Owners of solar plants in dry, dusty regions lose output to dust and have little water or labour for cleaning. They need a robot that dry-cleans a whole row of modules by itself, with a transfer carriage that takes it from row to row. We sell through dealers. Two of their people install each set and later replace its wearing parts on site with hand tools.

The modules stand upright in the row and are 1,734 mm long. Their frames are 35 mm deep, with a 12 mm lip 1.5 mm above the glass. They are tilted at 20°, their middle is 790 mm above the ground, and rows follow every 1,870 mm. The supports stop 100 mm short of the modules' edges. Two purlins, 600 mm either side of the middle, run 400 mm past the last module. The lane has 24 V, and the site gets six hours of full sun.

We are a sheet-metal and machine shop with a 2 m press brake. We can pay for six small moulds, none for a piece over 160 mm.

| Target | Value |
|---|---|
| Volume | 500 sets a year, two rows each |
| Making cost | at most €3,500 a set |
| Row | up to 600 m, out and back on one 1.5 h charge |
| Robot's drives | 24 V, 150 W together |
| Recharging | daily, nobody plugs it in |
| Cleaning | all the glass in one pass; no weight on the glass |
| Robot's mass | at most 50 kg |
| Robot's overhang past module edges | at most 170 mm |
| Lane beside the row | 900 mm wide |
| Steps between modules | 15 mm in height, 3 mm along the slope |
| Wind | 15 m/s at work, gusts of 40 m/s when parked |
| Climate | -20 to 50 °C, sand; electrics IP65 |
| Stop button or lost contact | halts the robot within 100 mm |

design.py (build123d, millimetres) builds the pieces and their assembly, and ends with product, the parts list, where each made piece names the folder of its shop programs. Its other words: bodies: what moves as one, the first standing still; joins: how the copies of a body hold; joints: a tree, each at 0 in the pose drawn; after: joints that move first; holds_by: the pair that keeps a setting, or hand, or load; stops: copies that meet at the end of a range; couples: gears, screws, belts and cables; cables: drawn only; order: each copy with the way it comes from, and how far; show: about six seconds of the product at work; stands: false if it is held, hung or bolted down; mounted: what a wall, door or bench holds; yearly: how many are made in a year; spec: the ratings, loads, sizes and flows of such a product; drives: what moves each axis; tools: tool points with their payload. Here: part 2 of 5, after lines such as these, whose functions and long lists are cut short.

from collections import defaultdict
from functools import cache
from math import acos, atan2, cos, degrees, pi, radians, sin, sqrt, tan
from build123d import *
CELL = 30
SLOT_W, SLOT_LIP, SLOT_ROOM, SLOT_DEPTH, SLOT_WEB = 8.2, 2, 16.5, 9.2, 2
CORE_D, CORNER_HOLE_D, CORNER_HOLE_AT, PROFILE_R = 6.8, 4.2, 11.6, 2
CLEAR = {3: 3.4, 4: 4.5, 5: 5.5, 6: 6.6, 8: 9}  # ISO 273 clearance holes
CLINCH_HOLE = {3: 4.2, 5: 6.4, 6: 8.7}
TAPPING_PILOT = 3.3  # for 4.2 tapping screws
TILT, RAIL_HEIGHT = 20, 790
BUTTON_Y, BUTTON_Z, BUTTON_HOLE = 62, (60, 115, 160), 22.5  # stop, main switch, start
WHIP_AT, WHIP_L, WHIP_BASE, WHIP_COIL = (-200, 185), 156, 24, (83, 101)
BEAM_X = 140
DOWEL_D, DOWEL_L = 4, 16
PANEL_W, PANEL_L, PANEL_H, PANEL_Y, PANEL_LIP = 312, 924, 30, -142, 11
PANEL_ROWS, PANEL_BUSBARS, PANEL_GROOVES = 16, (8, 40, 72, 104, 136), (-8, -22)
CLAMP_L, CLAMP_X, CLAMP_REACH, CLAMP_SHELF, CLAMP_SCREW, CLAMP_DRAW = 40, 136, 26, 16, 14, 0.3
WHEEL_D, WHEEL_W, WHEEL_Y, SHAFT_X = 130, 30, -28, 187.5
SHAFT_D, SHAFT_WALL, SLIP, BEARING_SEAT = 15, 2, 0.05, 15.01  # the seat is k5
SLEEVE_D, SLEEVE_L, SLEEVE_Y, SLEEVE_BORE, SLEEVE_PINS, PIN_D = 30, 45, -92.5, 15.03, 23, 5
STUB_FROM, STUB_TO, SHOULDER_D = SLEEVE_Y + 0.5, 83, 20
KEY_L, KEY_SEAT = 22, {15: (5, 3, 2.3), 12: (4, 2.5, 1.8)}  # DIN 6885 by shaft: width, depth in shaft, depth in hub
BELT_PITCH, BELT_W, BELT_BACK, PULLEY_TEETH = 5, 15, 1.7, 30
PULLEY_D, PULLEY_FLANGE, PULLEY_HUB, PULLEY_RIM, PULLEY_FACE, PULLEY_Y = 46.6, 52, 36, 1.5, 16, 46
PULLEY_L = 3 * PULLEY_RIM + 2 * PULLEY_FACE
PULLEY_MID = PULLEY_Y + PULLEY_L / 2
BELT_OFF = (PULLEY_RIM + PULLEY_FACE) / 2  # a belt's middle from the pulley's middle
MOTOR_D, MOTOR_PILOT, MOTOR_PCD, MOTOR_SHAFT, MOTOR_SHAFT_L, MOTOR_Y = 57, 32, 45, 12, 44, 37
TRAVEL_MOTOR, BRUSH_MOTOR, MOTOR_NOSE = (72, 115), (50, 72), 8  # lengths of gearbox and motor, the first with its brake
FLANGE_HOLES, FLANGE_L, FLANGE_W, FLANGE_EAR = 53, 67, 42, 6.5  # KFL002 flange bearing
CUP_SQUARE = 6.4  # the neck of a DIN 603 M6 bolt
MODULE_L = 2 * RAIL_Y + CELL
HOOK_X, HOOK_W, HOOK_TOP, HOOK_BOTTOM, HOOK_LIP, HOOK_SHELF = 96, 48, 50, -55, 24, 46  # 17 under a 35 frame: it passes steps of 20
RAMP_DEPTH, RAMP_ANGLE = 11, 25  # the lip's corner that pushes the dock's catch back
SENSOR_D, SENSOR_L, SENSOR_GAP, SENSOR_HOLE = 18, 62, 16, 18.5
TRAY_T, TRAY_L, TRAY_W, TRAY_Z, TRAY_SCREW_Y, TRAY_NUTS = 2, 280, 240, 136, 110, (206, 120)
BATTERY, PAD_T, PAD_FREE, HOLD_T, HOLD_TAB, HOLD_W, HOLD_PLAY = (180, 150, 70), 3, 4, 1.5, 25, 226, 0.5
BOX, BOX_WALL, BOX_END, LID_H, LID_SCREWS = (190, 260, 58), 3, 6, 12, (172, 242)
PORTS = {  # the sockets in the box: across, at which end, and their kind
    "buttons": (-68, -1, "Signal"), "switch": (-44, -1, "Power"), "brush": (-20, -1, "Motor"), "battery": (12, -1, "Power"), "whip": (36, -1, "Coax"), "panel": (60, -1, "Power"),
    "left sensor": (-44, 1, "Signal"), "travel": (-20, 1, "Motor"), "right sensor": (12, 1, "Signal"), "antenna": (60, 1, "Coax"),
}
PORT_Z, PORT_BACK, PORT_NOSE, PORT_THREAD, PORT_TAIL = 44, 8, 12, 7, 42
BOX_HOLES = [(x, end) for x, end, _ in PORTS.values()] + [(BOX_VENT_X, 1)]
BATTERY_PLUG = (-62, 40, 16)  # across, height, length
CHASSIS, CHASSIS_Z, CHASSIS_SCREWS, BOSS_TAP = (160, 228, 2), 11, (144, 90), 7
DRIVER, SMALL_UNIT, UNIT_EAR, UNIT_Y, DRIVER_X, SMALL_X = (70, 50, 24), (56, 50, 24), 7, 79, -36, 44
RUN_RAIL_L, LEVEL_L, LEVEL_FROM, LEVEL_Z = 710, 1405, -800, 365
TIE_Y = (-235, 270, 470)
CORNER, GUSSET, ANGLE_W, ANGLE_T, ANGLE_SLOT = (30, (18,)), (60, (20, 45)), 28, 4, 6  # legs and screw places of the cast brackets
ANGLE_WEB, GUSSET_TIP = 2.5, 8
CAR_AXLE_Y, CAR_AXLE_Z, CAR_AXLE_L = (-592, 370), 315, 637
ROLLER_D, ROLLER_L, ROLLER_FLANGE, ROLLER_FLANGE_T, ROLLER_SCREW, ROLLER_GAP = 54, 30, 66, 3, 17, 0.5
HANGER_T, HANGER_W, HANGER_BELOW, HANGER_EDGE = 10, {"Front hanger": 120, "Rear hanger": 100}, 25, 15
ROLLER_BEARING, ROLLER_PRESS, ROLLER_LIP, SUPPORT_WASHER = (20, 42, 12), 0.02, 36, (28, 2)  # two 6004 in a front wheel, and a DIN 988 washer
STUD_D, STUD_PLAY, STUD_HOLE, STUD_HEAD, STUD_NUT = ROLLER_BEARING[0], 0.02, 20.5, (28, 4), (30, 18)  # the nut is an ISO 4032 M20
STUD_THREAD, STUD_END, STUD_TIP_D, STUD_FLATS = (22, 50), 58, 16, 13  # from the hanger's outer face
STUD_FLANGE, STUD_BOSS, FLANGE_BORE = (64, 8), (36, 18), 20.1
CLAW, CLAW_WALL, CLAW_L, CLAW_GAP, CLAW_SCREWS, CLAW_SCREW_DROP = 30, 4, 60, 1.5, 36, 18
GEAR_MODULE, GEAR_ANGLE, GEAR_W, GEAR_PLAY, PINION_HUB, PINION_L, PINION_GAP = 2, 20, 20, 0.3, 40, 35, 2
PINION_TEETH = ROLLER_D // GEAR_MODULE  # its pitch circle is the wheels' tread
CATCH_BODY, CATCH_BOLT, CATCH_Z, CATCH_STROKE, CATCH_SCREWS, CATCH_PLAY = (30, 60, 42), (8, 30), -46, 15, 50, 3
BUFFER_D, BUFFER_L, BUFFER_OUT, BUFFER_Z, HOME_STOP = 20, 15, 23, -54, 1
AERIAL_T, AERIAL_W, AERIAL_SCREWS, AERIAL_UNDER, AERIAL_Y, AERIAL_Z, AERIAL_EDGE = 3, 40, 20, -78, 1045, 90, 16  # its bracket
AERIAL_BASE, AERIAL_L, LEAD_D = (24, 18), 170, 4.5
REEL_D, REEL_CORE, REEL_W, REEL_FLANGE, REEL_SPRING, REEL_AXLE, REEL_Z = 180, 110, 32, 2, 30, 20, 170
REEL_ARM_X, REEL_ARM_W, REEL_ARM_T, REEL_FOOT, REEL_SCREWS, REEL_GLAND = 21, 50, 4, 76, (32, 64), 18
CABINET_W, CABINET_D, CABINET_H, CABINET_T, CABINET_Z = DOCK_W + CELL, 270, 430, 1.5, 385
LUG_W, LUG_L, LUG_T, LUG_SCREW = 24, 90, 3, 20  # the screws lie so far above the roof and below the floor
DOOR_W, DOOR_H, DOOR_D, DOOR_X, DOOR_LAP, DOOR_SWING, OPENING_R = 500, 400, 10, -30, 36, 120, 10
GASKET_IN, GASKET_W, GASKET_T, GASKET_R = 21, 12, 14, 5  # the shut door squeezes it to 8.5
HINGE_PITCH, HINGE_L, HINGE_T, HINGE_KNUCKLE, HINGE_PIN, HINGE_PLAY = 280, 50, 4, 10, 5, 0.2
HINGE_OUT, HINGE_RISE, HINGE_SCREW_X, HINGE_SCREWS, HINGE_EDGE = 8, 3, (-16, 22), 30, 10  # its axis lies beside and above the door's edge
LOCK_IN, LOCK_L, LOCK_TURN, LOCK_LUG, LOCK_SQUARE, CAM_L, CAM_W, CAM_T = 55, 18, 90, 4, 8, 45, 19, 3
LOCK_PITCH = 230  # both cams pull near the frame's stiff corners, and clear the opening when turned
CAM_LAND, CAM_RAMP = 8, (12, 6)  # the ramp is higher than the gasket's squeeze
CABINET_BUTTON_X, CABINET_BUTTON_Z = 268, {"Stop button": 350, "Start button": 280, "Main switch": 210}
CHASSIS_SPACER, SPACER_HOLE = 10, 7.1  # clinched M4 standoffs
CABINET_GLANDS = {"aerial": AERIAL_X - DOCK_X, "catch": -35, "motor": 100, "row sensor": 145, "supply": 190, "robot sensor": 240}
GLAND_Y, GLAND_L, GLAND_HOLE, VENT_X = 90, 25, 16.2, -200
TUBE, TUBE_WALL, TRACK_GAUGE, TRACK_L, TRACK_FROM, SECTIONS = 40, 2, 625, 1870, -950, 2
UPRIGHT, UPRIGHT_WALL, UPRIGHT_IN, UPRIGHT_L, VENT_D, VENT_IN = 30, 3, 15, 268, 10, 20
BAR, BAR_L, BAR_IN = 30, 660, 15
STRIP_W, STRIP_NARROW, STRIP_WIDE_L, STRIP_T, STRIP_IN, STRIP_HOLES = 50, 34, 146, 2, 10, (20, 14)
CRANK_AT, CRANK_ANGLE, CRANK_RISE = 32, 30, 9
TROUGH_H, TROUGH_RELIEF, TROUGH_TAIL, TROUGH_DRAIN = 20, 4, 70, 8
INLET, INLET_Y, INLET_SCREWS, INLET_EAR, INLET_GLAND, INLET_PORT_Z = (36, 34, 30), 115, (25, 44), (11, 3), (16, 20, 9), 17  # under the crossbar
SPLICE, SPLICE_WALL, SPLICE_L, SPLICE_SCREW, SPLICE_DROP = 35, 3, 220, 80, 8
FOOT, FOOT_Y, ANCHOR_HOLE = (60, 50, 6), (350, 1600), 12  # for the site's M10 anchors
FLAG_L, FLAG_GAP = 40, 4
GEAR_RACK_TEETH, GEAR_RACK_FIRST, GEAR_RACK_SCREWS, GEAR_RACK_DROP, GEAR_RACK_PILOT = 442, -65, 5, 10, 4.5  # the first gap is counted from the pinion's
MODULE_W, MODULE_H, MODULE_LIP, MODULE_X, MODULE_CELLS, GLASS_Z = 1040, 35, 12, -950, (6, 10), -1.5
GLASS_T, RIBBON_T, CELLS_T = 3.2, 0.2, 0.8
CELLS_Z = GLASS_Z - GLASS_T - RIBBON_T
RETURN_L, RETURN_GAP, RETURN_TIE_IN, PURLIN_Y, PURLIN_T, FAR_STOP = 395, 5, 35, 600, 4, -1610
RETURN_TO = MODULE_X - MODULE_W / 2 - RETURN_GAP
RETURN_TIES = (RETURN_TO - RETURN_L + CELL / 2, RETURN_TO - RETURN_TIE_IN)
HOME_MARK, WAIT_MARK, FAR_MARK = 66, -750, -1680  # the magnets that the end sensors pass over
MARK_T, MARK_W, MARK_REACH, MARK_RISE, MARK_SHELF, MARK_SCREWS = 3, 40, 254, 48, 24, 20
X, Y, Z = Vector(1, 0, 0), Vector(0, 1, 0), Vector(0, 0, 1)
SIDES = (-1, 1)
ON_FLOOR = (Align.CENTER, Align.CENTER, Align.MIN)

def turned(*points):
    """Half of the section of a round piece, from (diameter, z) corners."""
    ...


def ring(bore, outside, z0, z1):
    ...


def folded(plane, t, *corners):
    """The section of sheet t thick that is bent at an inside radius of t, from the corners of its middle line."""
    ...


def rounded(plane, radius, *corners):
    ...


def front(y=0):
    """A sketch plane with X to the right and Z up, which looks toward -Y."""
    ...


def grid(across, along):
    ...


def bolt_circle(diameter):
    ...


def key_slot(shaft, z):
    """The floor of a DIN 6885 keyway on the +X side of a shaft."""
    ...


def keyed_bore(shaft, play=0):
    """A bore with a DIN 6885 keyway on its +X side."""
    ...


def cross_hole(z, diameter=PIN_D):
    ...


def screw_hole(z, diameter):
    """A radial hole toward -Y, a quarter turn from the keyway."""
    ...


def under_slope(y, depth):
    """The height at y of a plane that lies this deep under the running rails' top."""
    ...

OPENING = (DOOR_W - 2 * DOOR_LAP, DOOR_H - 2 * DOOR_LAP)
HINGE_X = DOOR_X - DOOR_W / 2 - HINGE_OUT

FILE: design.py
HINGE_HOLES = [(k * HINGE_PITCH + s * HINGE_SCREWS) / 2 for k in SIDES for s in SIDES]  # from the door's middle
LOCK_HOLES = [(DOOR_W / 2 - LOCK_IN, s * LOCK_PITCH / 2) for s in SIDES]
SPACERS = [(x, CABINET_H / 2 + z) for x, z in grid(*CHASSIS_SCREWS)]
FLOOR_HOLES = (*CABINET_GLANDS.values(), VENT_X)


def make_cabinet_back():
    """The wall on the posts' side, Y = 0, and both side walls; Z = 0 is the cabinet's underside."""
    t = CABINET_T
    side = (CABINET_W - t) / 2
    with BuildPart() as shell:
        extrude(folded(Plane.XY, t, (-side, CABINET_D), (-side, t / 2), (side, t / 2), (side, CABINET_D)), CABINET_H, dir=Z)
        fillet(shell.edges().filter_by(Axis.X).group_by(Axis.Y)[-1], 2 * t)
        with Locations(*[Plane((x, 0, z), X, -Y) for x, z in SPACERS]):
            Hole(SPACER_HOLE / 2, t)
    return shell.part


def front_cutouts():
    """The door's opening, and the holes for buttons and hinges, in X and Z"""
    with BuildSketch() as cutouts:
        with Locations((DOOR_X, CABINET_H / 2)):
            RectangleRounded(*OPENING, OPENING_R)
        with Locations(*[(CABINET_BUTTON_X, z) for z in CABINET_BUTTON_Z.values()]):
            Circle(BUTTON_HOLE / 2)
        with Locations(*[(HINGE_X + HINGE_SCREW_X[0], CABINET_H / 2 + z) for z in HINGE_HOLES]):
            Circle(CLINCH_HOLE[5] / 2)
    return cutouts.sketch


def make_cabinet_front():
    """Roof, door frame and floor. It lies between the side walls, and is welded to the back all round."""
    t = CABINET_T
    face, roof = CABINET_D - t / 2, CABINET_H - t / 2
    with BuildPart() as shell:
        extrude(folded(Plane.YZ, t, (t, t / 2), (face, t / 2), (face, roof), (t, roof)), CABINET_W / 2 - t, both=True)
        fillet(shell.edges().filter_by(Axis.Z).group_by(Axis.Y)[0], t)
        extrude(front(CABINET_D) * front_cutouts(), t, dir=-Y, mode=Mode.SUBTRACT)
        with Locations(*[(x, GLAND_Y, t) for x in FLOOR_HOLES]):
            Hole(GLAND_HOLE / 2, t)
    return shell.part


def make_cabinet_lug():
    """Welded to the cabinet's back, so that no screw passes through its wall; its hole is the origin"""
    with BuildPart() as lug:
        with BuildSketch():
            with Locations((0, LUG_W / 2)):
                RectangleRounded(LUG_W, LUG_L, 4, align=(Align.CENTER, Align.MAX))
        extrude(amount=LUG_T)
        Hole(CLEAR[8] / 2)
    return lug.part


def door_holes():
    with BuildSketch() as cutouts:
        with Locations(*LOCK_HOLES):
            Circle(BUTTON_HOLE / 2)
        with Locations(*[(HINGE_X - DOOR_X + HINGE_SCREW_X[1], y) for y in HINGE_HOLES]):
            Circle(CLINCH_HOLE[5] / 2)
    return cutouts.sketch


def make_cabinet_door():
    """A pan with its outside on Z = 0. Its rim meets the frame and so limits the gasket's squeeze; its open corners drain it"""
    t = CABINET_T
    with BuildPart() as door:
        for plane, across, along in ((front(), DOOR_W, DOOR_H), (Plane.YZ, DOOR_H, DOOR_W)):
            rim = (across - t) / 2
            extrude(folded(plane, t, (-rim, -DOOR_D), (-rim, -t / 2), (rim, -t / 2), (rim, -DOOR_D)), along / 2 - 3 * t, both=True)
        extrude(door_holes(), t, dir=-Z, mode=Mode.SUBTRACT)
    return door.part


HANGER_ABOVE = LEVEL_Z - CAR_AXLE_Z
CLAW_BELOW = ROLLER_D / 2 + TUBE + CLAW_GAP  # from the axle down to the claw's top
CLAW_TAPS, BEARING_TAPS = [(s * CLAW_SCREWS / 2, -CLAW_BELOW - CLAW_SCREW_DROP) for s in SIDES], [(s * FLANGE_HOLES / 2, 0) for s in SIDES]


def hanger_screws(name):
    return [(s * (HANGER_W[name] / 2 - HANGER_EDGE), HANGER_ABOVE) for s in SIDES]


def hanger(name, bore, taps):
    """Its tail reaches down beside the track tube, and carries the claw."""
    side = HANGER_W[name] / 2
    half = [(CLAW_L / 2, -CLAW_BELOW - CLAW), (CLAW_L / 2, -CLAW_BELOW), (side, -HANGER_BELOW), (side, HANGER_ABOVE + CELL / 2 - 1)]
    with BuildPart() as plate:
        extrude(rounded(Plane.XY, 4, *half, *[(-x, y) for x, y in reversed(half)]), HANGER_T)
        Hole(bore / 2)
        with Locations(*taps):
            Hole(3)  # M6
        with Locations(*hanger_screws(name)):
            Hole(CLEAR[6] / 2)
    return plate.part


def make_front_hanger():
    return hanger("Front hanger", STUD_HOLE, CLAW_TAPS)


def make_rear_hanger():
    """It takes a KFL002 flange bearing."""
    return hanger("Rear hanger", SHAFT_D + 2, CLAW_TAPS + BEARING_TAPS)


STUD_SEAT = -SUPPORT_WASHER[1] - 2 * ROLLER_BEARING[2]  # the outer bearing's outer face


def stud_outline():
    """Diameter and Z, from the tip to the head."""
    d, end, (head, high) = STUD_D - STUD_PLAY, STUD_THREAD[1], STUD_HEAD
    return [(STUD_TIP_D - 2, STUD_END), (STUD_TIP_D, STUD_END - 1), (STUD_TIP_D, end), (d, end - 2), (d, STUD_SEAT), (head, STUD_SEAT), (head, STUD_SEAT - high)]


def make_wheel_stud():
    """A front wheel's stub axle, with an M20 thread; Z as its hanger's. Its nut draws both inner rings, the hanger and the flange together."""
    with BuildPart() as stud:
        revolve(turned((0, STUD_END), *stud_outline(), (0, STUD_SEAT - STUD_HEAD[1])))
        with Locations(*[(0, s * (STUD_FLATS + STUD_D) / 2, STUD_THREAD[1] + 1) for s in SIDES]):  # flats for a spanner
            Box(STUD_D, STUD_D, STUD_END, align=ON_FLOOR, mode=Mode.SUBTRACT)
    return stud.part


def flange_outline():
    """Diameter and Z, from the boss to the rim."""
    (rim, t), (boss, high) = STUD_FLANGE, STUD_BOSS
    return [(boss - 2, high), (boss, high - 1), (boss, t), (rim - 2, t), (rim, t - 1), (rim, 0)]


def make_stud_flange():
    """Keeps the stud square to the hanger, and spreads the nut's pull over the aluminium."""
    with BuildPart() as flange:
        revolve(turned((FLANGE_BORE, STUD_BOSS[1]), *flange_outline(), (FLANGE_BORE, 0)))
    return flange.part


def angle_section(leg, wall):
    with BuildSketch() as section:
        Polygon((0, 0), (leg, 0), (leg, wall), (wall, wall), (wall, leg), (0, leg), align=None)
    return section.sketch


def make_claw():
    """Reaches under the track tube: it holds the carriage down, and the pinion in its rack"""
    with BuildPart() as claw:
        extrude(angle_section(CLAW, CLAW_WALL), CLAW_L / 2, both=True)
        for s in SIDES:
            extrude(Pos(0, CLAW_SCREW_DROP, 0) * cross_hole(s * CLAW_SCREWS / 2, CLEAR[6]), CLAW_WALL, both=True, mode=Mode.SUBTRACT)
    return claw.part


PINION_FROM = -(TRACK_GAUGE + TUBE) / 2 - PINION_GAP - GEAR_W  # along the axle, from its middle
DRIVE_AXLE_FROM, DRIVE_KEYS = PINION_FROM - 1, (PINION_FROM + PINION_L / 2, 0)


def make_drive_axle():
    """Bright bar, h9, so that the bearings slide on; keyed to the pinion and to the worm gearmotor"""
    with BuildPart() as axle:
        revolve(ring(0, SHAFT_D, DRIVE_AXLE_FROM, CAR_AXLE_L / 2))
        chamfer(axle.edges().filter_by(GeomType.CIRCLE), 1)
        for z in DRIVE_KEYS:
            extrude(key_slot(SHAFT_D, z), SHAFT_D / 2, mode=Mode.SUBTRACT)
    return axle.part


ROLLER = [(ROLLER_D - 2, ROLLER_L), (ROLLER_D, ROLLER_L - 1), (ROLLER_D, ROLLER_FLANGE_T), (ROLLER_FLANGE - 2, ROLLER_FLANGE_T), (ROLLER_FLANGE, ROLLER_FLANGE_T - 1), (ROLLER_FLANGE, 0)]
ROLLER_SEAT = (ROLLER_BEARING[1] - ROLLER_PRESS, -STUD_SEAT - ROLLER_GAP)


def make_front_wheel():
    """Two 6004 bearings are pressed in from the flange's side, against a lip that takes the flange's thrust"""
    seat, deep = ROLLER_SEAT
    with BuildPart() as wheel:
        revolve(turned(*ROLLER, (seat + 1, 0), (seat, 0.5), (seat, deep), (ROLLER_LIP, deep), (ROLLER_LIP, ROLLER_L)))
    return wheel.part


def make_rear_wheel():
    with BuildPart() as wheel:
        revolve(turned(*ROLLER, (SLEEVE_BORE, 0), (SLEEVE_BORE, ROLLER_L)))
        extrude(screw_hole(ROLLER_SCREW, 6), ROLLER_D, mode=Mode.SUBTRACT)  # M6
    return wheel.part


def square_tube(size, length, holes=(), diameter=CLEAR[6]):
    with BuildPart() as tube:
        with BuildSketch():
            RectangleRounded(size, size, 2 * TUBE_WALL)
            RectangleRounded(size - 2 * TUBE_WALL, size - 2 * TUBE_WALL, TUBE_WALL, mode=Mode.SUBTRACT)
        extrude(amount=length)
        for z in holes:
            extrude(screw_hole(z, diameter), size, both=True, mode=Mode.SUBTRACT)
    return tube.part


BAR_HOLES = [(BAR_L + s * TRACK_GAUGE) / 2 for s in SIDES]
SLEEPER_L = TRACK_GAUGE - TUBE


BAR_AT, SPLICE_AT = (BAR_IN, TRACK_L - BAR_IN), (SPLICE_SCREW, TRACK_L - SPLICE_SCREW)
GEAR_RACK_AT = [(k + 0.5) * TRACK_L / GEAR_RACK_SCREWS for k in range(GEAR_RACK_SCREWS)]
SIDE_HOLES = [(-SPLICE_DROP, z, CLEAR[6]) for z in SPLICE_AT] + [(TUBE / 2 - GEAR_RACK_DROP, z, GEAR_RACK_PILOT) for z in GEAR_RACK_AT]
STRIP_PILOTS = [(STRIP_IN + STRIP_HOLES[1] - TUBE / 2, (SLEEPER_L + s * STRIP_HOLES[0]) / 2) for s in SIDES]


def make_track_tube():
    """+Y is its top; its outer wall, +X, takes the screws of the splices and the gear rack."""
    with BuildPart() as tube:
        add(square_tube(TUBE, TRACK_L, BAR_AT))
        for y, z, diameter in SIDE_HOLES:
            extrude(Pos(0, y, 0) * cross_hole(z, diameter), TUBE, dir=X, mode=Mode.SUBTRACT)
    return tube.part


def make_splice():
    """Lines up the track tubes of two sections from inside"""
    with BuildPart() as tube:
        with BuildSketch():
            RectangleRounded(SPLICE, SPLICE, SPLICE_WALL + 1)
            RectangleRounded(SPLICE - 2 * SPLICE_WALL, SPLICE - 2 * SPLICE_WALL, 1, mode=Mode.SUBTRACT)
        extrude(amount=SPLICE_L / 2, both=True)
        for s in SIDES:
            extrude(Pos(0, -SPLICE_DROP, 0) * cross_hole(s * SPLICE_SCREW, 6), SPLICE, dir=X, mode=Mode.SUBTRACT)  # M6
    return tube.part


def make_foot():
    """Welded to a floor tube along X = 0"""
    with BuildPart() as foot:
        with BuildSketch():
            Rectangle(*FOOT[:2], align=(Align.MIN, Align.CENTER))
        extrude(amount=FOOT[2])
        fillet(foot.edges().filter_by(Axis.Z).group_by(Axis.X)[-1], 6)
        with Locations((FOOT[0] - FOOT[1] / 2, 0)):
            Hole(ANCHOR_HOLE / 2)
    return foot.part


def make_flag():
    """The row sensor passes over one at each station"""
    with BuildPart() as angle:
        extrude(angle_section(UPRIGHT, UPRIGHT_WALL), FLAG_L / 2, both=True)
    return angle.part


def make_floor_tube():
    return square_tube(TUBE, TRACK_L)


def make_sleeper():
    """Vented at both ends for galvanising"""
    with BuildPart() as tube:
        add(square_tube(TUBE, SLEEPER_L))
        for z in (VENT_IN, SLEEPER_L - VENT_IN):
            extrude(screw_hole(z, VENT_D), TUBE, mode=Mode.SUBTRACT)
        with Locations(*[Plane((x, TUBE / 2, z), X, Y) for x, z in STRIP_PILOTS]):
            Hole(TAPPING_PILOT / 2, TUBE_WALL)
    return tube.part


def make_crossbar():
    return square_tube(BAR, BAR_L, BAR_HOLES)


def make_upright():
    with BuildPart() as angle:
        extrude(angle_section(UPRIGHT, UPRIGHT_WALL), UPRIGHT_L)
    return angle.part


STRIP_L, CRANK_RUN = TRACK_L - 2 * STRIP_IN, CRANK_RISE / tan(radians(CRANK_ANGLE))


def strip_screws(length=STRIP_L):
    return [(s * STRIP_HOLES[0] / 2, y) for s in SIDES for y in (STRIP_HOLES[1], length - STRIP_HOLES[1])]


TROUGH_FROM, TROUGH_TO = STRIP_WIDE_L + TROUGH_RELIEF, STRIP_L - TROUGH_TAIL
INLET_EARS = [(-s * INLET_SCREWS[0] / 2, s * INLET_SCREWS[1] / 2) for s in SIDES]


def strip_outline(gain=0):
    """The strip without the trough's walls. gain: by how much each crank lengthens the blank."""
    floor, length = STRIP_NARROW - 4 * STRIP_T, STRIP_L + 2 * gain
    with BuildSketch() as outline:
        RectangleRounded(STRIP_W, STRIP_WIDE_L + gain, 4, align=(Align.CENTER, Align.MIN))
        Rectangle(floor, length, align=(Align.CENTER, Align.MIN))
        with Locations((0, length)):
            RectangleRounded(STRIP_NARROW, TROUGH_TAIL - TROUGH_RELIEF + gain, 3, align=(Align.CENTER, Align.MAX))
        with Locations(*strip_screws(length)):
            Circle(CLEAR[4] / 2, mode=Mode.SUBTRACT)
        with Locations(*[(x, INLET_Y + y + gain) for x, y in INLET_EARS]):
            Circle(TAPPING_PILOT / 2, mode=Mode.SUBTRACT)
        with Locations((0, length / 2)):
            Circle(TROUGH_DRAIN / 2, mode=Mode.SUBTRACT)
    return outline.sketch


def make_cable_strip():
    """A trough, into which the reel lays the carriage's cable; its flat ends are cranked down onto the sleepers."""
    t = STRIP_T
    wall, low, top = (STRIP_NARROW - t) / 2, CRANK_RISE + t / 2, CRANK_RISE + TROUGH_H
    end = [(0, t / 2), (CRANK_AT, t / 2), (CRANK_AT + CRANK_RUN, low)]
    with BuildPart() as strip:
        extrude(folded(Plane.YZ, t, *end, *[(STRIP_L - y, z) for y, z in reversed(end)]), STRIP_W, both=True)
        extrude(strip_outline(), top, dir=Z, mode=Mode.INTERSECT)
        extrude(folded(front(TROUGH_FROM), t, (-wall, top), (-wall, low), (wall, low), (wall, top)), TROUGH_TO - TROUGH_FROM, dir=Y)
        with Locations((0, STRIP_L / 2, CRANK_RISE + t)):
            Hole(TROUGH_DRAIN / 2, t)
    return strip.part


# ---------------------------------------------------------------- bought: fasteners

PITCH = {3: 0.5, 4: 0.7, 5: 0.8, 6: 1, 8: 1.25, 20: 2.5}


def hexagon(flats, z):
    with BuildSketch(Plane.XY.offset(z)) as shape:
        RegularPolygon(flats / 2, 6, major_radius=False)
    return shape.sketch


def cap_screw(d, length):
    head, key = {3: (5.5, 2.5), 4: (7, 3), 5: (8.5, 4), 6: (10, 5), 8: (13, 6)}[d]
    with BuildPart() as screw:
        revolve(turned((0, -length), (d - 1, -length), (d, 0.5 - length), (d, 0), (head, 0), (head, 0.9 * d), (0.9 * head, d), (0, d)))
        extrude(hexagon(key, d), -0.55 * d, mode=Mode.SUBTRACT)
    return screw.part


def button_screw(d, length):
    head, key = {5: (9.5, 3), 6: (10.5, 4), 8: (14, 5)}[d]
    high = 0.55 * d
    with BuildPart() as screw:
        with BuildSketch(Plane.XZ):
            with BuildLine():
                Polyline((0.7 * key, high), (0, high), (0, -length), (d / 2 - 0.5, -length), (d / 2, 0.5 - length), (d / 2, 0), (head / 2, 0), (head / 2, 0.15 * high))
                RadiusArc((head / 2, 0.15 * high), (0.7 * key, high), -0.6 * head)
            make_face()
        revolve()
        extrude(hexagon(key, high), -0.6 * high, mode=Mode.SUBTRACT)
    return screw.part


def tapping_screw(d, length):
    with BuildPart() as screw:
        revolve(turned((0, -length), (0.2 * d, -length), (d, 0.8 * d - length), (d, 0), (1.9 * d, 0), (1.9 * d, 0.48 * d), (1.25 * d, 0.83 * d), (0, 0.83 * d)))
        extrude(hexagon(0.6 * d, 0.83 * d), -0.45 * d, mode=Mode.SUBTRACT)
    return screw.part

def make_hex_bolt():
    with BuildPart() as bolt:
        revolve(turned((0, -16), (7, -16), (8, -15.5), (8, 0), (0, 0)))
        extrude(hexagon(13, 0), 5.3)
    return bolt.part


def make_cup_square_bolt():
    with BuildPart() as bolt:
        revolve(turned((0, -20), (5, -20), (6, -19.5), (6, 0), (16, 0), (16, 0.6), (12, 2.2), (6, 3.2), (0, 3.4)))
        Box(CUP_SQUARE, CUP_SQUARE, 4, align=(Align.CENTER, Align.CENTER, Align.MAX))
    return bolt.part


def make_dowel():
    with BuildPart() as pin:
        Cylinder(DOWEL_D / 2, DOWEL_L, align=ON_FLOOR)
        chamfer(pin.edges().filter_by(GeomType.CIRCLE), 0.4)
    return pin.part


def set_screw(d, length):
    with BuildPart() as screw:
        revolve(turned((0, -length), (d - 1, -length), (d, 0.5 - length), (d, 0), (0, 0)))
        extrude(hexagon(d / 2, 0), -0.4 * d, mode=Mode.SUBTRACT)
    return screw.part


def plain_ring(bore, outside, length):
    with BuildPart() as part:
        revolve(ring(bore, outside, 0, length))
    return part.part


def nut(d, flats, high, collar=0):
    with BuildPart() as part:
        extrude(hexagon(flats, 0), high)
        if collar:
            revolve(turned((0, high), (flats - 0.6, high), (flats - 2, high + collar), (0, high + collar)))
        Hole(d / 2)
    return part.part


def clinch_nut(d):
    body, high = {3: (6.3, 1.5), 5: (8.7, 2), 6: (11, 4)}[d]
    with BuildPart() as part:
        revolve(turned((d, -0.9), (CLINCH_HOLE[d], -0.9), (CLINCH_HOLE[d], 0), (body, 0), (body, high), (d, high)))
    return part.part


def slot_nut(d):
    """Lies under the lips of an 8 mm slot; Z = 0 is the profile's face. The spring ball that keeps it in place isn't drawn"""
    half = [(3.9, -0.7), (3.9, -SLOT_LIP), (7.5, -SLOT_LIP), (7.5, -5), (4.5, -8)]
    with BuildPart() as part:
        with BuildSketch(Plane.YZ):
            Polygon(*half, *[(-y, z) for y, z in reversed(half)], align=None)
        extrude(amount=8, both=True)
        Hole(d / 2)
    return part.part


def e_clip(groove, outside, t):
    with BuildPart() as clip:
        with BuildSketch():
            Circle(outside / 2)
            Circle(groove / 2, mode=Mode.SUBTRACT)
            Rectangle(outside, 0.85 * groove, align=(Align.MIN, Align.CENTER), mode=Mode.SUBTRACT)
        extrude(amount=t)
    return clip.part


def key(shaft):
    with BuildPart() as part:
        extrude(key_slot(shaft, 0), KEY_SEAT[shaft][0])
    return part.part


def spring_pin(length):
    with BuildPart() as pin:
        revolve(ring(PIN_D - 2, PIN_D, -length / 2, length / 2))
        chamfer(pin.edges().filter_by(GeomType.CIRCLE).group_by(Edge.radius)[-1], 0.5)
    return pin.part


def cast_bracket(leg, holes, tip=ANGLE_T, webs=2):
    """Die-cast corner bracket for 30 mm profile: the corner along Y, the legs along X and Z. A single web lies on the -Y side."""
    with BuildPart() as bracket:
        with BuildSketch(Plane.XZ):
            Polygon((0, 0), (leg, 0), (leg, tip), (tip, leg), (0, leg), align=None)
        extrude(amount=ANGLE_W / 2, both=True)
        with Locations((ANGLE_T, ANGLE_WEB - ANGLE_W / 2, ANGLE_T)):
            Box(leg, ANGLE_W - webs * ANGLE_WEB, leg, align=Align.MIN, mode=Mode.SUBTRACT)
        for plane in (Plane.XY, Plane((0, 0, 0), Z, X)):
            with BuildSketch(plane):
                with Locations(*[(h - ANGLE_SLOT / 2, 0) for h in holes]):
                    SlotCenterToCenter(ANGLE_SLOT, CLEAR[6])
            extrude(amount=ANGLE_T, mode=Mode.SUBTRACT)
    return bracket.part


# ---------------------------------------------------------------- bought: drive

def bearing_inner(bore, outside, width):
    return plain_ring(bore, bore + 0.32 * (outside - bore), width)


def bearing_outer(bore, outside, width):
    """The outer ring with its two seals."""
    seal, land = bore + 0.33 * (outside - bore), bore + 0.75 * (outside - bore)
    with BuildPart() as part:
        revolve(turned((seal, 0.3), (land, 0.3), (land, 0), (outside, 0), (outside, width), (land, width), (land, width - 0.3), (seal, width - 0.3)))
    return part.part


def make_flange_bearing_housing():
    ear, boss = (FLANGE_L - FLANGE_HOLES) / 2, FLANGE_W / 2
    c = (boss - ear) / (FLANGE_HOLES / 2)  # the flanks touch both circles
    half = [(FLANGE_HOLES / 2 + ear * c, ear * sqrt(1 - c**2)), (boss * c, boss * sqrt(1 - c**2))]
    upper = half + [(-x, y) for x, y in reversed(half)]
    with BuildPart() as housing:
        with BuildSketch():
            Polygon(*upper, *[(-x, -y) for x, y in upper], align=None)
            Circle(boss)
            with GridLocations(FLANGE_HOLES, 0, 2, 1):
                Circle(ear)
        extrude(amount=FLANGE_EAR)
        Cylinder(18.5, 13, align=ON_FLOOR)
        Hole(11.05)
        with GridLocations(FLANGE_HOLES, 0, 2, 1):
            Hole(3.5)
    return housing.part


INSERT_SCREW, COLLAR_L = 16, 12


def locking_ring(outside, z0, z1, at, d):
    """A ring on a 15 mm shaft with a tapped hole for its set screw."""
    with BuildPart() as part:
        revolve(ring(SHAFT_D, outside, z0, z1))
        extrude(screw_hole(at, d), outside, mode=Mode.SUBTRACT)
    return part.part


def make_v_ring():
    bore = SHOULDER_D - 0.8  # stretched onto the shoulder; its lip presses on the end plate
    with BuildPart() as seal:
        revolve(turned((bore, -6), (26, -6), (28, -3), (23, -2.8), (28.5, -0.4), (27.5, 0.4), (bore, -2.8)))
    return seal.part


def pulley(bore, rows, flanged=True):
    """30 teeth on the -Z half; the other half is a hub, or a second row. Only the motors' pulleys have flanges."""
    half = PULLEY_L / 2
    with BuildPart() as wheel:
        with BuildSketch(Plane.XY.offset(-half)):
            Circle(PULLEY_D / 2)
            with PolarLocations(PULLEY_D / 2, PULLEY_TEETH, 180 / PULLEY_TEETH):
                SlotOverall(4.4, 3.2, mode=Mode.SUBTRACT)
        extrude(amount=rows * 2 * BELT_OFF + PULLEY_RIM)
        for k in range((rows + 1) * flanged):
            revolve(ring(0, PULLEY_FLANGE, 2 * k * BELT_OFF - half, 2 * k * BELT_OFF - half + PULLEY_RIM))
        revolve(ring(0, PULLEY_HUB, 0, half))
        extrude(keyed_bore(bore), PULLEY_L, both=True, mode=Mode.SUBTRACT)
        extrude(screw_hole(BELT_OFF, 5), PULLEY_FLANGE, mode=Mode.SUBTRACT)
    return wheel.part


def belt(centres):
    """One pulley at the origin, the other along +X; the teeth that lie in the pulleys are left out."""
    count = int(centres / BELT_PITCH) - 4
    with BuildPart() as loop:
        with BuildSketch():
            with Locations((centres / 2, 0)):
                SlotCenterToCenter(centres, PULLEY_D + 2 * BELT_BACK)
                SlotCenterToCenter(centres, PULLEY_D, mode=Mode.SUBTRACT)
                with GridLocations(BELT_PITCH, PULLEY_D - 1, count, 2):
                    Circle(1.5)
        extrude(amount=BELT_W / 2, both=True)
    return loop.part


def gearmotor_case(gearbox, motor):
    """The mounting face is Z = 0; the cable leaves the middle of the back."""
    back = -gearbox - motor
    with BuildPart() as part:
        revolve(turned((0, back - MOTOR_NOSE), (12, back - MOTOR_NOSE), (12, back), (MOTOR_D - 4, back), (MOTOR_D, back + 2), (MOTOR_D, -gearbox - 4), (MOTOR_D - 6, -gearbox - 4), (MOTOR_D - 6, -gearbox), (MOTOR_D - 1, -gearbox),
                       (MOTOR_D - 1, 0), (MOTOR_PILOT, 0), (MOTOR_PILOT, 2), (17.1, 2), (17.1, -20), (0, -20)))
        with Locations(*bolt_circle(MOTOR_PCD)):
            Hole(2.5, 11)
    return part.part


def make_gearmotor_output():
    with BuildPart() as shaft:
        revolve(turned((0, -20), (17, -20), (17, 2), (MOTOR_SHAFT, 2), (MOTOR_SHAFT, MOTOR_SHAFT_L - 0.5), (MOTOR_SHAFT - 1, MOTOR_SHAFT_L), (0, MOTOR_SHAFT_L)))
        extrude(key_slot(MOTOR_SHAFT, PULLEY_MID - MOTOR_Y), MOTOR_SHAFT / 2, mode=Mode.SUBTRACT)
    return shaft.part


WORM_ARM, WORM_DROP, WORM_BACK, WORM_SCREW = TIE_Y[2] - CAR_AXLE_Y[1], -30, -190, 35


def make_carriage_motor():
    """Shaft-mounted worm gearmotor on an axle along X, with its torque arm."""
    high = LEVEL_Z - CELL / 2 - CAR_AXLE_Z
    with BuildPart() as unit:
        with BuildSketch(Plane.YZ):
            with Locations((0, high)):
                RectangleRounded(80, 90, 10, align=(Align.CENTER, Align.MAX))
            Circle(12.55, mode=Mode.SUBTRACT)
        extrude(amount=28, both=True)
        with Locations(Plane((0, -38, WORM_DROP), X, -Y)):
            Cylinder(28, -38 - WORM_BACK, align=ON_FLOOR)
        with Locations((0, 20, high)):
            Box(CELL, WORM_ARM - 5, ANGLE_T, align=(Align.CENTER, Align.MIN, Align.MAX))
        with Locations((0, WORM_ARM, high)):
            Hole(CLEAR[6] / 2, ANGLE_T)
    return unit.part


def make_carriage_motor_output():
    with BuildPart() as sleeve:
        add(locking_ring(25, -28, 41, WORM_SCREW, 5))
        extrude(keyed_bore(SHAFT_D), 41, both=True, mode=Mode.SUBTRACT)
    return sleeve.part


GEAR_PITCH = pi * GEAR_MODULE
GEAR_RACK_FROM = CAR_AXLE_Y[1] + (GEAR_RACK_FIRST - 0.5) * GEAR_PITCH
GEAR_RACK_HOLES = [y for k in range(SECTIONS) for z in GEAR_RACK_AT if (y := TRACK_FROM + k * TRACK_L + z - GEAR_RACK_FROM) > 0]


def make_pinion():
    """Involute teeth, one of them on +X; the hub is on the +Z side."""
    pitch, pressure = ROLLER_D / 2, radians(GEAR_ANGLE)
    base, root, tip = pitch * cos(pressure), pitch - 1.25 * GEAR_MODULE, pitch + GEAR_MODULE

    def flank(r):
        roll = acos(min(1, base / r))
        turn = (GEAR_PITCH - GEAR_PLAY) / 4 / pitch + tan(pressure) - pressure - tan(roll) + roll
        return r * cos(turn), r * sin(turn)

    side = [flank(r) for r in (root - 1, base, (base + pitch) / 2, pitch, (pitch + tip) / 2, tip)]
    with BuildPart() as wheel:
        with BuildSketch():
            Circle(root)
            with PolarLocations(0, PINION_TEETH):
                Polygon(*[(x, -y) for x, y in side], *reversed(side), align=None)
        extrude(amount=GEAR_W)
        Cylinder(PINION_HUB / 2, PINION_L, align=ON_FLOOR)
        extrude(keyed_bore(SHAFT_D), PINION_L, mode=Mode.SUBTRACT)
        extrude(screw_hole((GEAR_W + PINION_L) / 2, 5), PINION_HUB, mode=Mode.SUBTRACT)
    return wheel.part


def make_gear_rack():
    """Along +Y, with its pitch line on Z = 0 and its back on X = 0."""
    high, low, slope = GEAR_MODULE, -1.25 * GEAR_MODULE, tan(radians(GEAR_ANGLE))
    gap, length = (GEAR_PITCH + GEAR_PLAY) / 4, GEAR_RACK_TEETH * GEAR_PITCH
    teeth = [((k + 0.5) * GEAR_PITCH + s * (gap + z * slope), z) for k in range(GEAR_RACK_TEETH) for s, z in ((-1, high), (-1, low), (1, low), (1, high))]
    with BuildPart() as bar:
        with BuildSketch(Plane.YZ):
            Polygon((0, high), (0, high - GEAR_W), (length, high - GEAR_W), (length, high), *reversed(teeth), align=None)
            with Locations(*[(y, -GEAR_RACK_DROP) for y in GEAR_RACK_HOLES]):
                Circle(3, mode=Mode.SUBTRACT)
        extrude(amount=-GEAR_W)
    return bar.part


BUFFER_STUD, BUFFER_PLATE = 14, 2


def make_buffer_stud():
    with BuildPart() as stud:
        revolve(turned((0, -BUFFER_STUD), (6, -BUFFER_STUD), (6, 0), (BUFFER_D, 0), (BUFFER_D, BUFFER_PLATE), (0, BUFFER_PLATE)))
    return stud.part


def make_buffer():
    with BuildPart() as rubber:
        revolve(ring(0, BUFFER_D, BUFFER_PLATE, BUFFER_L))
        fillet(rubber.edges().sort_by(Axis.Z)[-1], 1)
    return rubber.part


# ---------------------------------------------------------------- bought: electrics

def module_frame(width, length, high, lip, grooves=()):
    """Z = 0 is its top."""
    with BuildPart() as frame:
        Box(width, length, high, align=(Align.CENTER, Align.CENTER, Align.MAX))
        Box(width - 2 * lip, length - 2 * lip, 2 * high, mode=Mode.SUBTRACT)
        with Locations((0, 0, GLASS_Z)):
            Box(width - 3, length - 3, high + 2 * GLASS_Z, align=(Align.CENTER, Align.CENTER, Align.MAX), mode=Mode.SUBTRACT)
        for z in grooves:
            with BuildSketch(Plane.XY.offset(z)):
                Rectangle(width, length)
                Rectangle(width - 1, length - 1, mode=Mode.SUBTRACT)
            extrude(amount=0.75, both=True, mode=Mode.SUBTRACT)
    return frame.part


def laminate(width, length, top, t, junction=None):
    with BuildPart() as layer:
        with Locations((0, 0, top)):
            Box(width - 6, length - 6, t, align=(Align.CENTER, Align.CENTER, Align.MAX))
        if junction:
            with Locations((PORTS["panel"][0], junction, top - t)):
                Box(60, 50, 18, align=(Align.CENTER, Align.CENTER, Align.MAX))
    return layer.part


def ribbons(width, length, z, rows, columns, line):
    """The tinned ribbons that join the cells."""
    with BuildPart() as net:
        with BuildSketch(Plane.XY.offset(z)):
            with GridLocations(0, (length - line) / rows, 1, rows + 1):
                Rectangle(width, line)
            for wide in {w for _, w in columns}:
                with Locations(*[(x, 0) for x, w in columns if w == wide]):
                    Rectangle(wide, length)
        extrude(amount=RIBBON_T)
    return net.part


def make_panel_ribbons():
    """Glass and cells are one piece under them"""
    return ribbons(PANEL_W - 2 * PANEL_LIP, PANEL_L - 2 * PANEL_LIP, GLASS_Z, PANEL_ROWS, [(0, 2)] + [(s * x, 1.4) for s in SIDES for x in PANEL_BUSBARS], 2)


def make_module_ribbons():
    width, (across, along) = MODULE_W - 2 * MODULE_LIP, MODULE_CELLS
    pitch = (width - 3) / across
    return ribbons(width, MODULE_L - 2 * MODULE_LIP, CELLS_Z, along, [((k - across / 2) * pitch, 3) for k in range(across + 1)] + [(((k + 0.5) / 5 - across / 2) * pitch, 1) for k in range(5 * across)], 3)


def make_panel_clamp():
    """End clamp for a 30 mm frame: Y = 0 is the frame's face, Z = 0 the beam. It rocks on its heel, so the screw draws the lip down."""
    t = 3
    with BuildPart() as clamp:
        with BuildSketch(Plane.YZ):
            Polygon((-8, PANEL_H), (0, PANEL_H), (0, CLAMP_DRAW), (CLAMP_REACH - t, CLAMP_DRAW), (CLAMP_REACH - t, 0), (CLAMP_REACH, 0), (CLAMP_REACH, CLAMP_SHELF), (t, CLAMP_SHELF), (t, PANEL_H + t), (-8, PANEL_H + t), align=None)
        extrude(amount=CLAMP_L / 2, both=True)
        with BuildSketch():
            with Locations((0, CLAMP_SCREW)):
                SlotCenterToCenter(2 * (BEAM_X - CLAMP_X), CLEAR[6])
        extrude(amount=PANEL_H, mode=Mode.SUBTRACT)
    return clamp.part


def block(size, radius):
    with BuildPart() as part:
        with BuildSketch():
            RectangleRounded(*size[:2], radius)
        extrude(amount=size[2])
    return part.part


def make_battery():
    across, high, length = BATTERY_PLUG
    with BuildPart() as pack:
        add(block(BATTERY, 5))
        with Locations(Plane((across, BATTERY[1] / 2, high), X, Y)):  # its keyed plug
            Cylinder(9, length, align=ON_FLOOR)
    return pack.part


def make_control_box():
    wide, long, high = BOX
    with BuildPart() as box:
        add(block(BOX, 6))
        with BuildSketch(Plane.XY.offset(BOX_WALL)):
            Rectangle(wide - 2 * BOX_WALL, long - 2 * BOX_END)
            with Locations(*grid(*LID_SCREWS)):
                RectangleRounded(16, 16, 5, mode=Mode.SUBTRACT)
        extrude(amount=high, mode=Mode.SUBTRACT)
        with Locations(*grid(*CHASSIS_SCREWS)):
            Cylinder(5, CHASSIS_Z, align=ON_FLOOR)
        with BuildSketch():
            with Locations(*[(x - x / abs(x), y) for x, y in grid(*TRAY_NUTS)]):
                RectangleRounded(18, 20, 3)
        extrude(amount=BOX_WALL)
        with Locations(*grid(*TRAY_NUTS)):
            Hole(CLEAR[5] / 2)
        with Locations(*[(x, y, CHASSIS_Z) for x, y in grid(*CHASSIS_SCREWS)]):
            Hole(2, BOSS_TAP)
        with Locations(*[(x, y, high) for x, y in grid(*LID_SCREWS)]):
            Hole(2, 10)
        with Locations(*[Plane((x, s * long / 2, PORT_Z), X, Y * s) for x, s in BOX_HOLES]):
            Hole(8, BOX_END)
    return box.part


def make_box_lid():
    wide, long, _ = BOX
    with BuildPart() as lid:
        add(block((wide, long, LID_H), 6))
        with BuildSketch():
            Rectangle(wide - 2 * BOX_WALL, long - 2 * BOX_END)
            with Locations(*grid(*LID_SCREWS)):
                RectangleRounded(16, 16, 5, mode=Mode.SUBTRACT)
        extrude(amount=LID_H - BOX_WALL, mode=Mode.SUBTRACT)
        with Locations(*[(x, y, LID_H) for x, y in grid(*LID_SCREWS)]):
            CounterBoreHole(CLEAR[4] / 2, 4, 4)
    return lid.part


TERMINAL_X, TERMINAL = 16, (22, 14, 12)


def electronic_unit(size):
    """A potted unit on a base with two ears, its terminal block on top."""
    with BuildPart() as unit:
        add(block(size, 2))
        add(block((size[0] + 2 * UNIT_EAR, size[1], 2), 2))
        with GridLocations(size[0] + UNIT_EAR, 0, 2, 1):
            Hole(CLEAR[3] / 2)
        with Locations((TERMINAL_X, 0, size[2])):
            Box(*TERMINAL, align=ON_FLOOR)
    return unit.part


def make_socket():
    """A sealed circular connector in an M16 hole; its four kinds differ in insert and keying, which aren't drawn"""
    with BuildPart() as socket:
        revolve(turned((0, -PORT_BACK), (16, -PORT_BACK), (16, 0), (12, 0), (12, PORT_NOSE), (0, PORT_NOSE)))
        extrude(hexagon(19, 0), 3.5)
    return socket.part


def make_plug():
    """Z as its socket's."""
    mouth = PORT_NOSE - PORT_THREAD
    with BuildPart() as plug:
        revolve(turned((12, mouth), (17, mouth), (17, 18), (15, 18), (15, PORT_TAIL - 8), (10, PORT_TAIL), (0, PORT_TAIL), (0, PORT_NOSE), (12, PORT_NOSE)))
    return plug.part


def make_blanking_plug():
    with BuildPart() as plug:
        revolve(ring(0, 16, -8, 0))
        extrude(hexagon(19, 0), 4)
    return plug.part


CATCH_REACH = CELL / 2 - WHEEL_Y - HOOK_LIP + RAMP_DEPTH - 1.5  # from the rail's inner face to the shot bolt's tip


def make_catch():
    """Y = 0 is the running rail's inner face, Z = 0 its top; the bolt shoots along +Y, under the rail."""
    with BuildPart() as lock:
        with Locations((0, 0, CATCH_Z)):
            Box(*CATCH_BODY, align=(Align.CENTER, Align.MAX, Align.CENTER))
            Box(CATCH_BOLT[0] + 0.2, CATCH_BODY[1] - 10, CATCH_BOLT[1] + 0.2, align=(Align.CENTER, Align.MAX, Align.CENTER), mode=Mode.SUBTRACT)
        with Locations((0, 0, -CELL / 2 - 2)):
            Box(CATCH_SCREWS + 20, 3, CELL - 8, align=(Align.CENTER, Align.MAX, Align.CENTER))
        with Locations(*[Plane((s * CATCH_SCREWS / 2, 0, -CELL / 2), X, Y) for s in SIDES]):
            Hole(CLEAR[6] / 2, 3)
    return lock.part


def make_catch_bolt():
    with BuildPart() as bolt:
        with Locations((0, CATCH_REACH, CATCH_Z)):
            Box(CATCH_BOLT[0], CATCH_REACH + CATCH_BODY[1] - 10 - CATCH_STROKE, CATCH_BOLT[1], align=(Align.CENTER, Align.MAX, Align.CENTER))
        chamfer(bolt.edges().filter_by(Axis.Z).group_by(Axis.Y)[-1].sort_by(Axis.X)[0], 5, 5 * tan(radians(RAMP_ANGLE)), reference=bolt.faces().sort_by(Axis.Y)[-1])  # the hook's ramp meets this side
    return bolt.part


def make_supply_inlet():
    """The fixed end of the reel's cable: a gland with a saddle clamp toward the trough, and in its side the keyed connector for the site's lead."""
    (wide, long, _), (ear, t), (d, reach, high) = INLET, INLET_EAR, INLET_GLAND
    with BuildPart() as box:
        add(block(INLET, 3))
        with BuildSketch():
            with Locations(*[(x, y - y / abs(y) * ear / 2) for x, y in INLET_EARS]):
                SlotCenterToCenter(ear, ear, rotation=90)
            with Locations(*INLET_EARS):
                Circle(CLEAR[4] / 2, mode=Mode.SUBTRACT)
        extrude(amount=t)
        with Locations(Plane((0, long / 2, high), X, Y)):
            Cylinder(d / 2 - 2, reach, align=ON_FLOOR)
            with Locations((0, 0, reach - 8)):
                Box(d + 4, d - 2, 6, align=ON_FLOOR)
        with Locations(Plane((wide / 2, 0, INLET_PORT_Z), Y, X)):
            Cylinder(d / 2, PORT_NOSE, align=ON_FLOOR)
            Cylinder(d / 2 - 2, PORT_NOSE, align=ON_FLOOR, mode=Mode.SUBTRACT)
    return box.part


REEL_RISE = LEVEL_Z - CELL / 2 - REEL_Z


def make_reel():
    """The fixed part of the cable reel: an arm that is bolted under a tie, and the hollow axle, along X, by which the slip rings' lead leaves"""
    t = REEL_ARM_T
    with BuildPart() as arm:
        extrude(folded(front(), t, (REEL_ARM_X + t / 2, -REEL_ARM_W / 2), (REEL_ARM_X + t / 2, REEL_RISE - t / 2), (REEL_ARM_X + REEL_FOOT, REEL_RISE - t / 2)), REEL_ARM_W / 2, both=True)
        with Locations(Plane.YZ.offset(-REEL_W / 2)):
            Cylinder(REEL_AXLE / 2, REEL_W / 2 + REEL_ARM_X + REEL_GLAND, align=ON_FLOOR)
        with Locations(*[(REEL_ARM_X + x, 0, REEL_RISE) for x in REEL_SCREWS]):
            Hole(CLEAR[6] / 2, t)
    return arm.part


def make_reel_drum():
    """Its spring, bearings and slip rings lie in the hub"""
    half, side, bore = REEL_W / 2, REEL_W / 2 + REEL_FLANGE, REEL_AXLE + 0.1
    with BuildPart() as drum:
        revolve(turned((0, -side - REEL_SPRING), (REEL_CORE, -side - REEL_SPRING), (REEL_CORE, -side), (REEL_D, -side), (REEL_D, -half), (REEL_CORE, -half), (REEL_CORE, half), (REEL_D, half),
                       (REEL_D, side), (bore, side), (bore, -half - 0.1), (0, -half - 0.1)))
    return drum.part


def make_sensor():
    """Its sensing face is Z = 0."""
    with BuildPart() as sensor:
        revolve(turned((0, 0), (16.5, 0), (16.5, 3), (SENSOR_D, 3), (SENSOR_D, SENSOR_L - 6), (15, SENSOR_L - 6), (15, SENSOR_L - 2), (8, SENSOR_L), (0, SENSOR_L)))
    return sensor.part


SENSOR_FOOT = (18, 24, 2)  # screw to the upright, height of the sensor, sheet


def make_sensor_bracket():
    reach, high, t = SENSOR_FOOT
    with BuildPart() as bracket:
        extrude(folded(front(), t, (-10, t / 2), (reach + t / 2, t / 2), (reach + t / 2, high + 15)), ANGLE_W / 2, both=True)
        Hole(CLEAR[6] / 2)
        with Locations(Plane((reach, 0, high), Y, X)):
            Hole(SENSOR_HOLE / 2, t)
    return bracket.part


BUTTON_BACK, MUSHROOM = 38, ((20, 4), (20, 16), (40, 17), (40, 23), (30, 28), (0, 30))


def button(*head):
    """A 22 mm panel device; the panel's face is Z = 0, its lead is moulded into its back."""
    with BuildPart() as device:
        revolve(turned((0, -BUTTON_BACK), (19, -BUTTON_BACK), (19, -14), (22, -14), (22, 0), (29, 0), (29, 2), *head))
    return device.part


def make_main_switch():
    with BuildPart() as switch:
        add(button((24, 6), (0, 6)))
        with Locations((0, 0, 6)):
            Box(24, 6, 12, align=ON_FLOOR)
    return switch.part


def make_antenna():
    with BuildPart() as puck:
        revolve(turned((0, -12), (12, -12), (12, 0), (46, 0), (46, 8), (36, 15), (0, 15)))
    return puck.part


def make_whip():
    """A rod aerial with its loading coil, on a stick-on base."""
    start, end = WHIP_COIL
    coil = [(d, z + dz) for z in range(start, end, 3) for d, dz in ((2, 0), (5, 1), (5, 2))]
    with BuildPart() as whip:
        revolve(turned((0, 0), (WHIP_BASE, 0), (WHIP_BASE, 6), (8, 8), (4.5, 12), (4, 45), (2, 47), *coil, (2, end), (2, WHIP_L - 6), (3, WHIP_L - 6), (3, WHIP_L), (0, WHIP_L)))
    return whip.part


def make_aerial():
    """A half-wave rod on an M12 stud; its lead leaves the side of its base."""
    d, high = AERIAL_BASE
    with BuildPart() as rod:
        revolve(turned((0, -12), (12, -12), (12, 0), (d, 0), (d, high), (10, high + 6), (7, AERIAL_L - 2), (4, AERIAL_L), (0, AERIAL_L)))
    return rod.part


def make_lead_tie():
    """Round the aerial's bracket, which runs along Z, and the lead that lies on its +Y face."""
    t, wide, half = 1, 3.6, AERIAL_W / 2
    inside = [(-half, -AERIAL_T), (half, -AERIAL_T), (half, 0), (LEAD_D / 2, LEAD_D), (-LEAD_D / 2, LEAD_D), (-half, 0)]
    with BuildPart() as tie:
        with BuildSketch():
            Polygon(*inside, align=None)
            offset(amount=t, kind=Kind.INTERSECTION)
            with Locations((half, -AERIAL_T / 2)):
                Rectangle(5, 5, align=(Align.MIN, Align.CENTER))
            Polygon(*inside, align=None, mode=Mode.SUBTRACT)
        extrude(amount=wide / 2, both=True)
    return tie.part


CLIP_LOOP = (24, 17)  # inside of the loop, and its height over the screw


def make_cable_clip():
    """Z points away from the beam, Y up."""
    room, rise = CLIP_LOOP
    with BuildPart() as clip:
        with BuildSketch(Plane.YZ):
            with Locations((rise - 2, 0)):
                RectangleRounded(room + 4, room + 4, 3, align=(Align.MIN, Align.MIN))
            with Locations((-7, 0)):
                Rectangle(rise + 10, 2, align=(Align.MIN, Align.MIN))
            with Locations((rise, 2)):
                RectangleRounded(room, room, 2, align=(Align.MIN, Align.MIN), mode=Mode.SUBTRACT)
        extrude(amount=6, both=True)
        Hole(CLEAR[5] / 2)
    return clip.part


def make_cable_tie():
    """Round a profile that runs along Z, with its head and tail on the +X side."""
    t, wide = 1, 3.6
    with BuildPart() as tie:
        with BuildSketch():
            RectangleRounded(CELL + 2 * t, CELL + 2 * t, PROFILE_R + t)
            with Locations((CELL / 2, -10)):
                Rectangle(5, 5, align=(Align.MIN, Align.CENTER))
                Rectangle(20, t, align=(Align.MIN, Align.CENTER))
            RectangleRounded(CELL, CELL, PROFILE_R, mode=Mode.SUBTRACT)
        extrude(amount=wide / 2, both=True)
    return tie.part


def make_door_gasket():
    """A hollow D section with bonded mitres; its hollow isn't drawn"""
    wide, high = DOOR_W - 2 * GASKET_IN, DOOR_H - 2 * GASKET_IN
    with BuildPart() as gasket:
        with BuildSketch():
            Rectangle(wide, high)
            Rectangle(wide - 2 * GASKET_W, high - 2 * GASKET_W, mode=Mode.SUBTRACT)
        extrude(amount=-GASKET_T)
        fillet(gasket.edges().group_by(Axis.Z)[0], GASKET_R)
    return gasket.part


HINGE_FLOOR, HINGE_FACE = -HINGE_RISE - DOOR_D, HINGE_T - HINGE_RISE  # the frame's face and the leaf's top, from the axis


def make_hinge_foot():
    """Z is the axis, X points to the door and Y away from the cabinet. The open leaf meets the horns on its two knuckles."""
    r, end, top = HINGE_KNUCKLE / 2, HINGE_SCREW_X[0] - HINGE_EDGE, HINGE_FLOOR + HINGE_T
    root, horn = (Vector(x, HINGE_FACE).rotate(Axis.Z, DOOR_SWING) for x in (0, 2 * r))
    back = horn.X - 3
    with BuildPart() as foot:
        with BuildSketch():
            Polygon((r, HINGE_FLOOR), (r, 0), (root.X, root.Y), (horn.X, horn.Y), (back, horn.Y - 2), (back, top), (end, top), (end, HINGE_FLOOR), align=None)
            Circle(r)
        extrude(amount=HINGE_L / 2, both=True)
        with Locations((0, -r - HINGE_PLAY)):
            Box(HINGE_L, HINGE_L, HINGE_L / 3 + HINGE_PLAY, align=(Align.CENTER, Align.MIN, Align.CENTER), mode=Mode.SUBTRACT)
        Cylinder(HINGE_PIN / 2, HINGE_L)
        with Locations(*[Plane((HINGE_SCREW_X[0], top, s * HINGE_SCREWS / 2), X, Y) for s in SIDES]):
            Hole(CLEAR[5] / 2, HINGE_T)
    return foot.part


def make_hinge_leaf():
    r, end = HINGE_KNUCKLE / 2, HINGE_SCREW_X[1] + HINGE_EDGE
    with BuildPart() as leaf:
        with Locations((0, HINGE_FACE)):
            Box(end, HINGE_T, HINGE_L, align=(Align.MIN, Align.MAX, Align.CENTER))
        Box(HINGE_KNUCKLE + 2 * HINGE_PLAY, HINGE_L, HINGE_L, mode=Mode.SUBTRACT)
        with BuildSketch():
            Circle(r)
            with Locations((0, HINGE_FACE)):
                Rectangle(HINGE_OUT, HINGE_T, align=(Align.MIN, Align.MAX))
            Circle((HINGE_PIN + HINGE_PLAY / 2) / 2, mode=Mode.SUBTRACT)
        extrude(amount=HINGE_L / 6, both=True)
        with Locations(*[Plane((HINGE_SCREW_X[1], HINGE_FACE, s * HINGE_SCREWS / 2), X, Y) for s in SIDES]):
            Hole(CLEAR[5] / 2, HINGE_T)
    return leaf.part


CAM_SEAT, CAM_GRIP, LOCK_TAP = -LOCK_L - 0.1, -DOOR_D - CABINET_T, 10


def make_lock_housing():
    """Z = 0 is the door's outside. The insert's lug swings in a pocket whose two walls are its stops."""
    with BuildPart() as housing:
        revolve(turned((12.1, -LOCK_L), (22, -LOCK_L), (22, 0), (28, 0), (28, 3), (24, 5), (18.2, 5), (18.2, -4), (12.1, -4)))
        with BuildSketch(Plane.XY.offset(-4)):
            Circle(9.1)
            with Locations((-LOCK_LUG / 2, -LOCK_LUG / 2)):
                Rectangle(LOCK_L, LOCK_L, align=Align.MIN, mode=Mode.INTERSECT)
        extrude(amount=-2.2, mode=Mode.SUBTRACT)
    return housing.part


def make_lock_insert():
    """A square key turns it."""
    with BuildPart() as insert:
        revolve(turned((0, CAM_SEAT), (12, CAM_SEAT), (12, -4), (18, -4), (18, 4), (0, 4)))
        with Locations((0, 0, -4)):
            Box(8.5, LOCK_LUG, 2, align=(Align.MIN, Align.CENTER, Align.MAX))
        with Locations((0, 0, CAM_SEAT)):
            Box(LOCK_SQUARE, LOCK_SQUARE, CAM_T - 0.2, align=(Align.CENTER, Align.CENTER, Align.MAX))
        with Locations((0, 0, -2)):
            Box(LOCK_SQUARE, LOCK_SQUARE, LOCK_SQUARE, align=ON_FLOOR, mode=Mode.SUBTRACT)
        revolve(ring(0, 5, CAM_SEAT - CAM_T, CAM_SEAT - CAM_T + LOCK_TAP), mode=Mode.SUBTRACT)  # M5
    return insert.part


def make_lock_cam():
    """Its tongue rises behind the frame to a round land, with a ramp all round that draws the door shut."""
    rim, middle = CAM_LAND + 2 * CAM_RAMP[0], CAM_L - CAM_LAND / 2 - CAM_RAMP[0]
    with BuildPart() as cam:
        with BuildSketch(Plane.XY.offset(CAM_SEAT)):
            SlotCenterPoint((middle / 2, 0), (0, 0), CAM_W)
            Rectangle(LOCK_SQUARE + 0.1, LOCK_SQUARE + 0.1, mode=Mode.SUBTRACT)
        extrude(amount=-CAM_T)
        tongue = turned((0, CAM_SEAT - CAM_T), (rim, CAM_SEAT - CAM_T), (rim, CAM_GRIP - CAM_RAMP[1]), (CAM_LAND, CAM_GRIP), (0, CAM_GRIP))
        revolve(Pos(middle, 0, 0) * tongue, Axis((middle, 0, 0), Z))
    return cam.part


def make_gland():
    with BuildPart() as gland:
        revolve(turned((0, -8), (16, -8), (16, 0), (15.2, 0), (15.2, 5.5), (21.2, 5.5), (21.2, 19), (15.2, GLAND_L), (0, GLAND_L)))
        extrude(hexagon(19, 0), 3.5)
        Hole(4)
    return gland.part


RACK_X = (MODULE_X - MODULE_W / 2, MODULE_X + MODULE_W / 2)

RACK_REACH, RACK_LEGS = 760, (-610, 640)


def make_rack():
    """The row's own stand. Its two channel purlins run on past the last module"""
    slope, tip = Location((0, 0, RAIL_HEIGHT), (TILT, 0, 0)), RETURN_TO - RETURN_L
    with BuildPart() as rack:
        with Locations(*[slope * Pos(x, 0, -MODULE_H - CELL / 2) for x in RACK_X]):
            Box(CELL + 10, 2 * RACK_REACH, CELL)
        with Locations(*[slope * Pos(tip, s * PURLIN_Y, -MODULE_H - CELL) for s in SIDES]):
            Box(RACK_X[1] - tip, CELL + 10, CELL, align=(Align.MIN, Align.CENTER, Align.MIN))
            Box(RETURN_L, CELL + 10, MODULE_H, align=(Align.MIN, Align.CENTER, Align.MIN))
            Box(RETURN_L - CELL / 2, CELL, MODULE_H - PURLIN_T, align=(Align.MIN, Align.CENTER, Align.MIN), mode=Mode.SUBTRACT)
        with Locations(*[slope * Pos(x, s * PURLIN_Y, -CELL) for x in RETURN_TIES for s in SIDES]):
            Hole(CLEAR[6] / 2, PURLIN_T)
        with Locations(*[slope * Pos(WAIT_MARK + s * MARK_SCREWS / 2, PURLIN_Y, -MODULE_H) for s in SIDES]):
            Hole(CLEAR[6] / 2, CELL)
        for y in RACK_LEGS:
            with Locations(*[(x, y, 0) for x in RACK_X]):
                Box(CELL, CELL, under_slope(y, MODULE_H + CELL / 2), align=ON_FLOOR)
            with Locations((MODULE_X, y, 0)):
                Box(MODULE_W, CELL, CELL, align=ON_FLOOR)
    return rack.part


# ---------------------------------------------------------------- where each copy lies, and the order of assembly

places, bodies, joins = defaultdict(list), defaultdict(list, track=[]), []


def spot(x, y, z, way=Z, across=None):
    """A place whose own Z points along way, and its X along across."""
    return Location(Plane((x, y, z), across or (Y if way.X else X), way))


def point(at, *p):
    return [round(v, 3) for v in (at * Pos(*p)).position]


def aim(at, way):
    return [round(v, 6) for v in (at * Pos(way.normalized())).position - at.position]
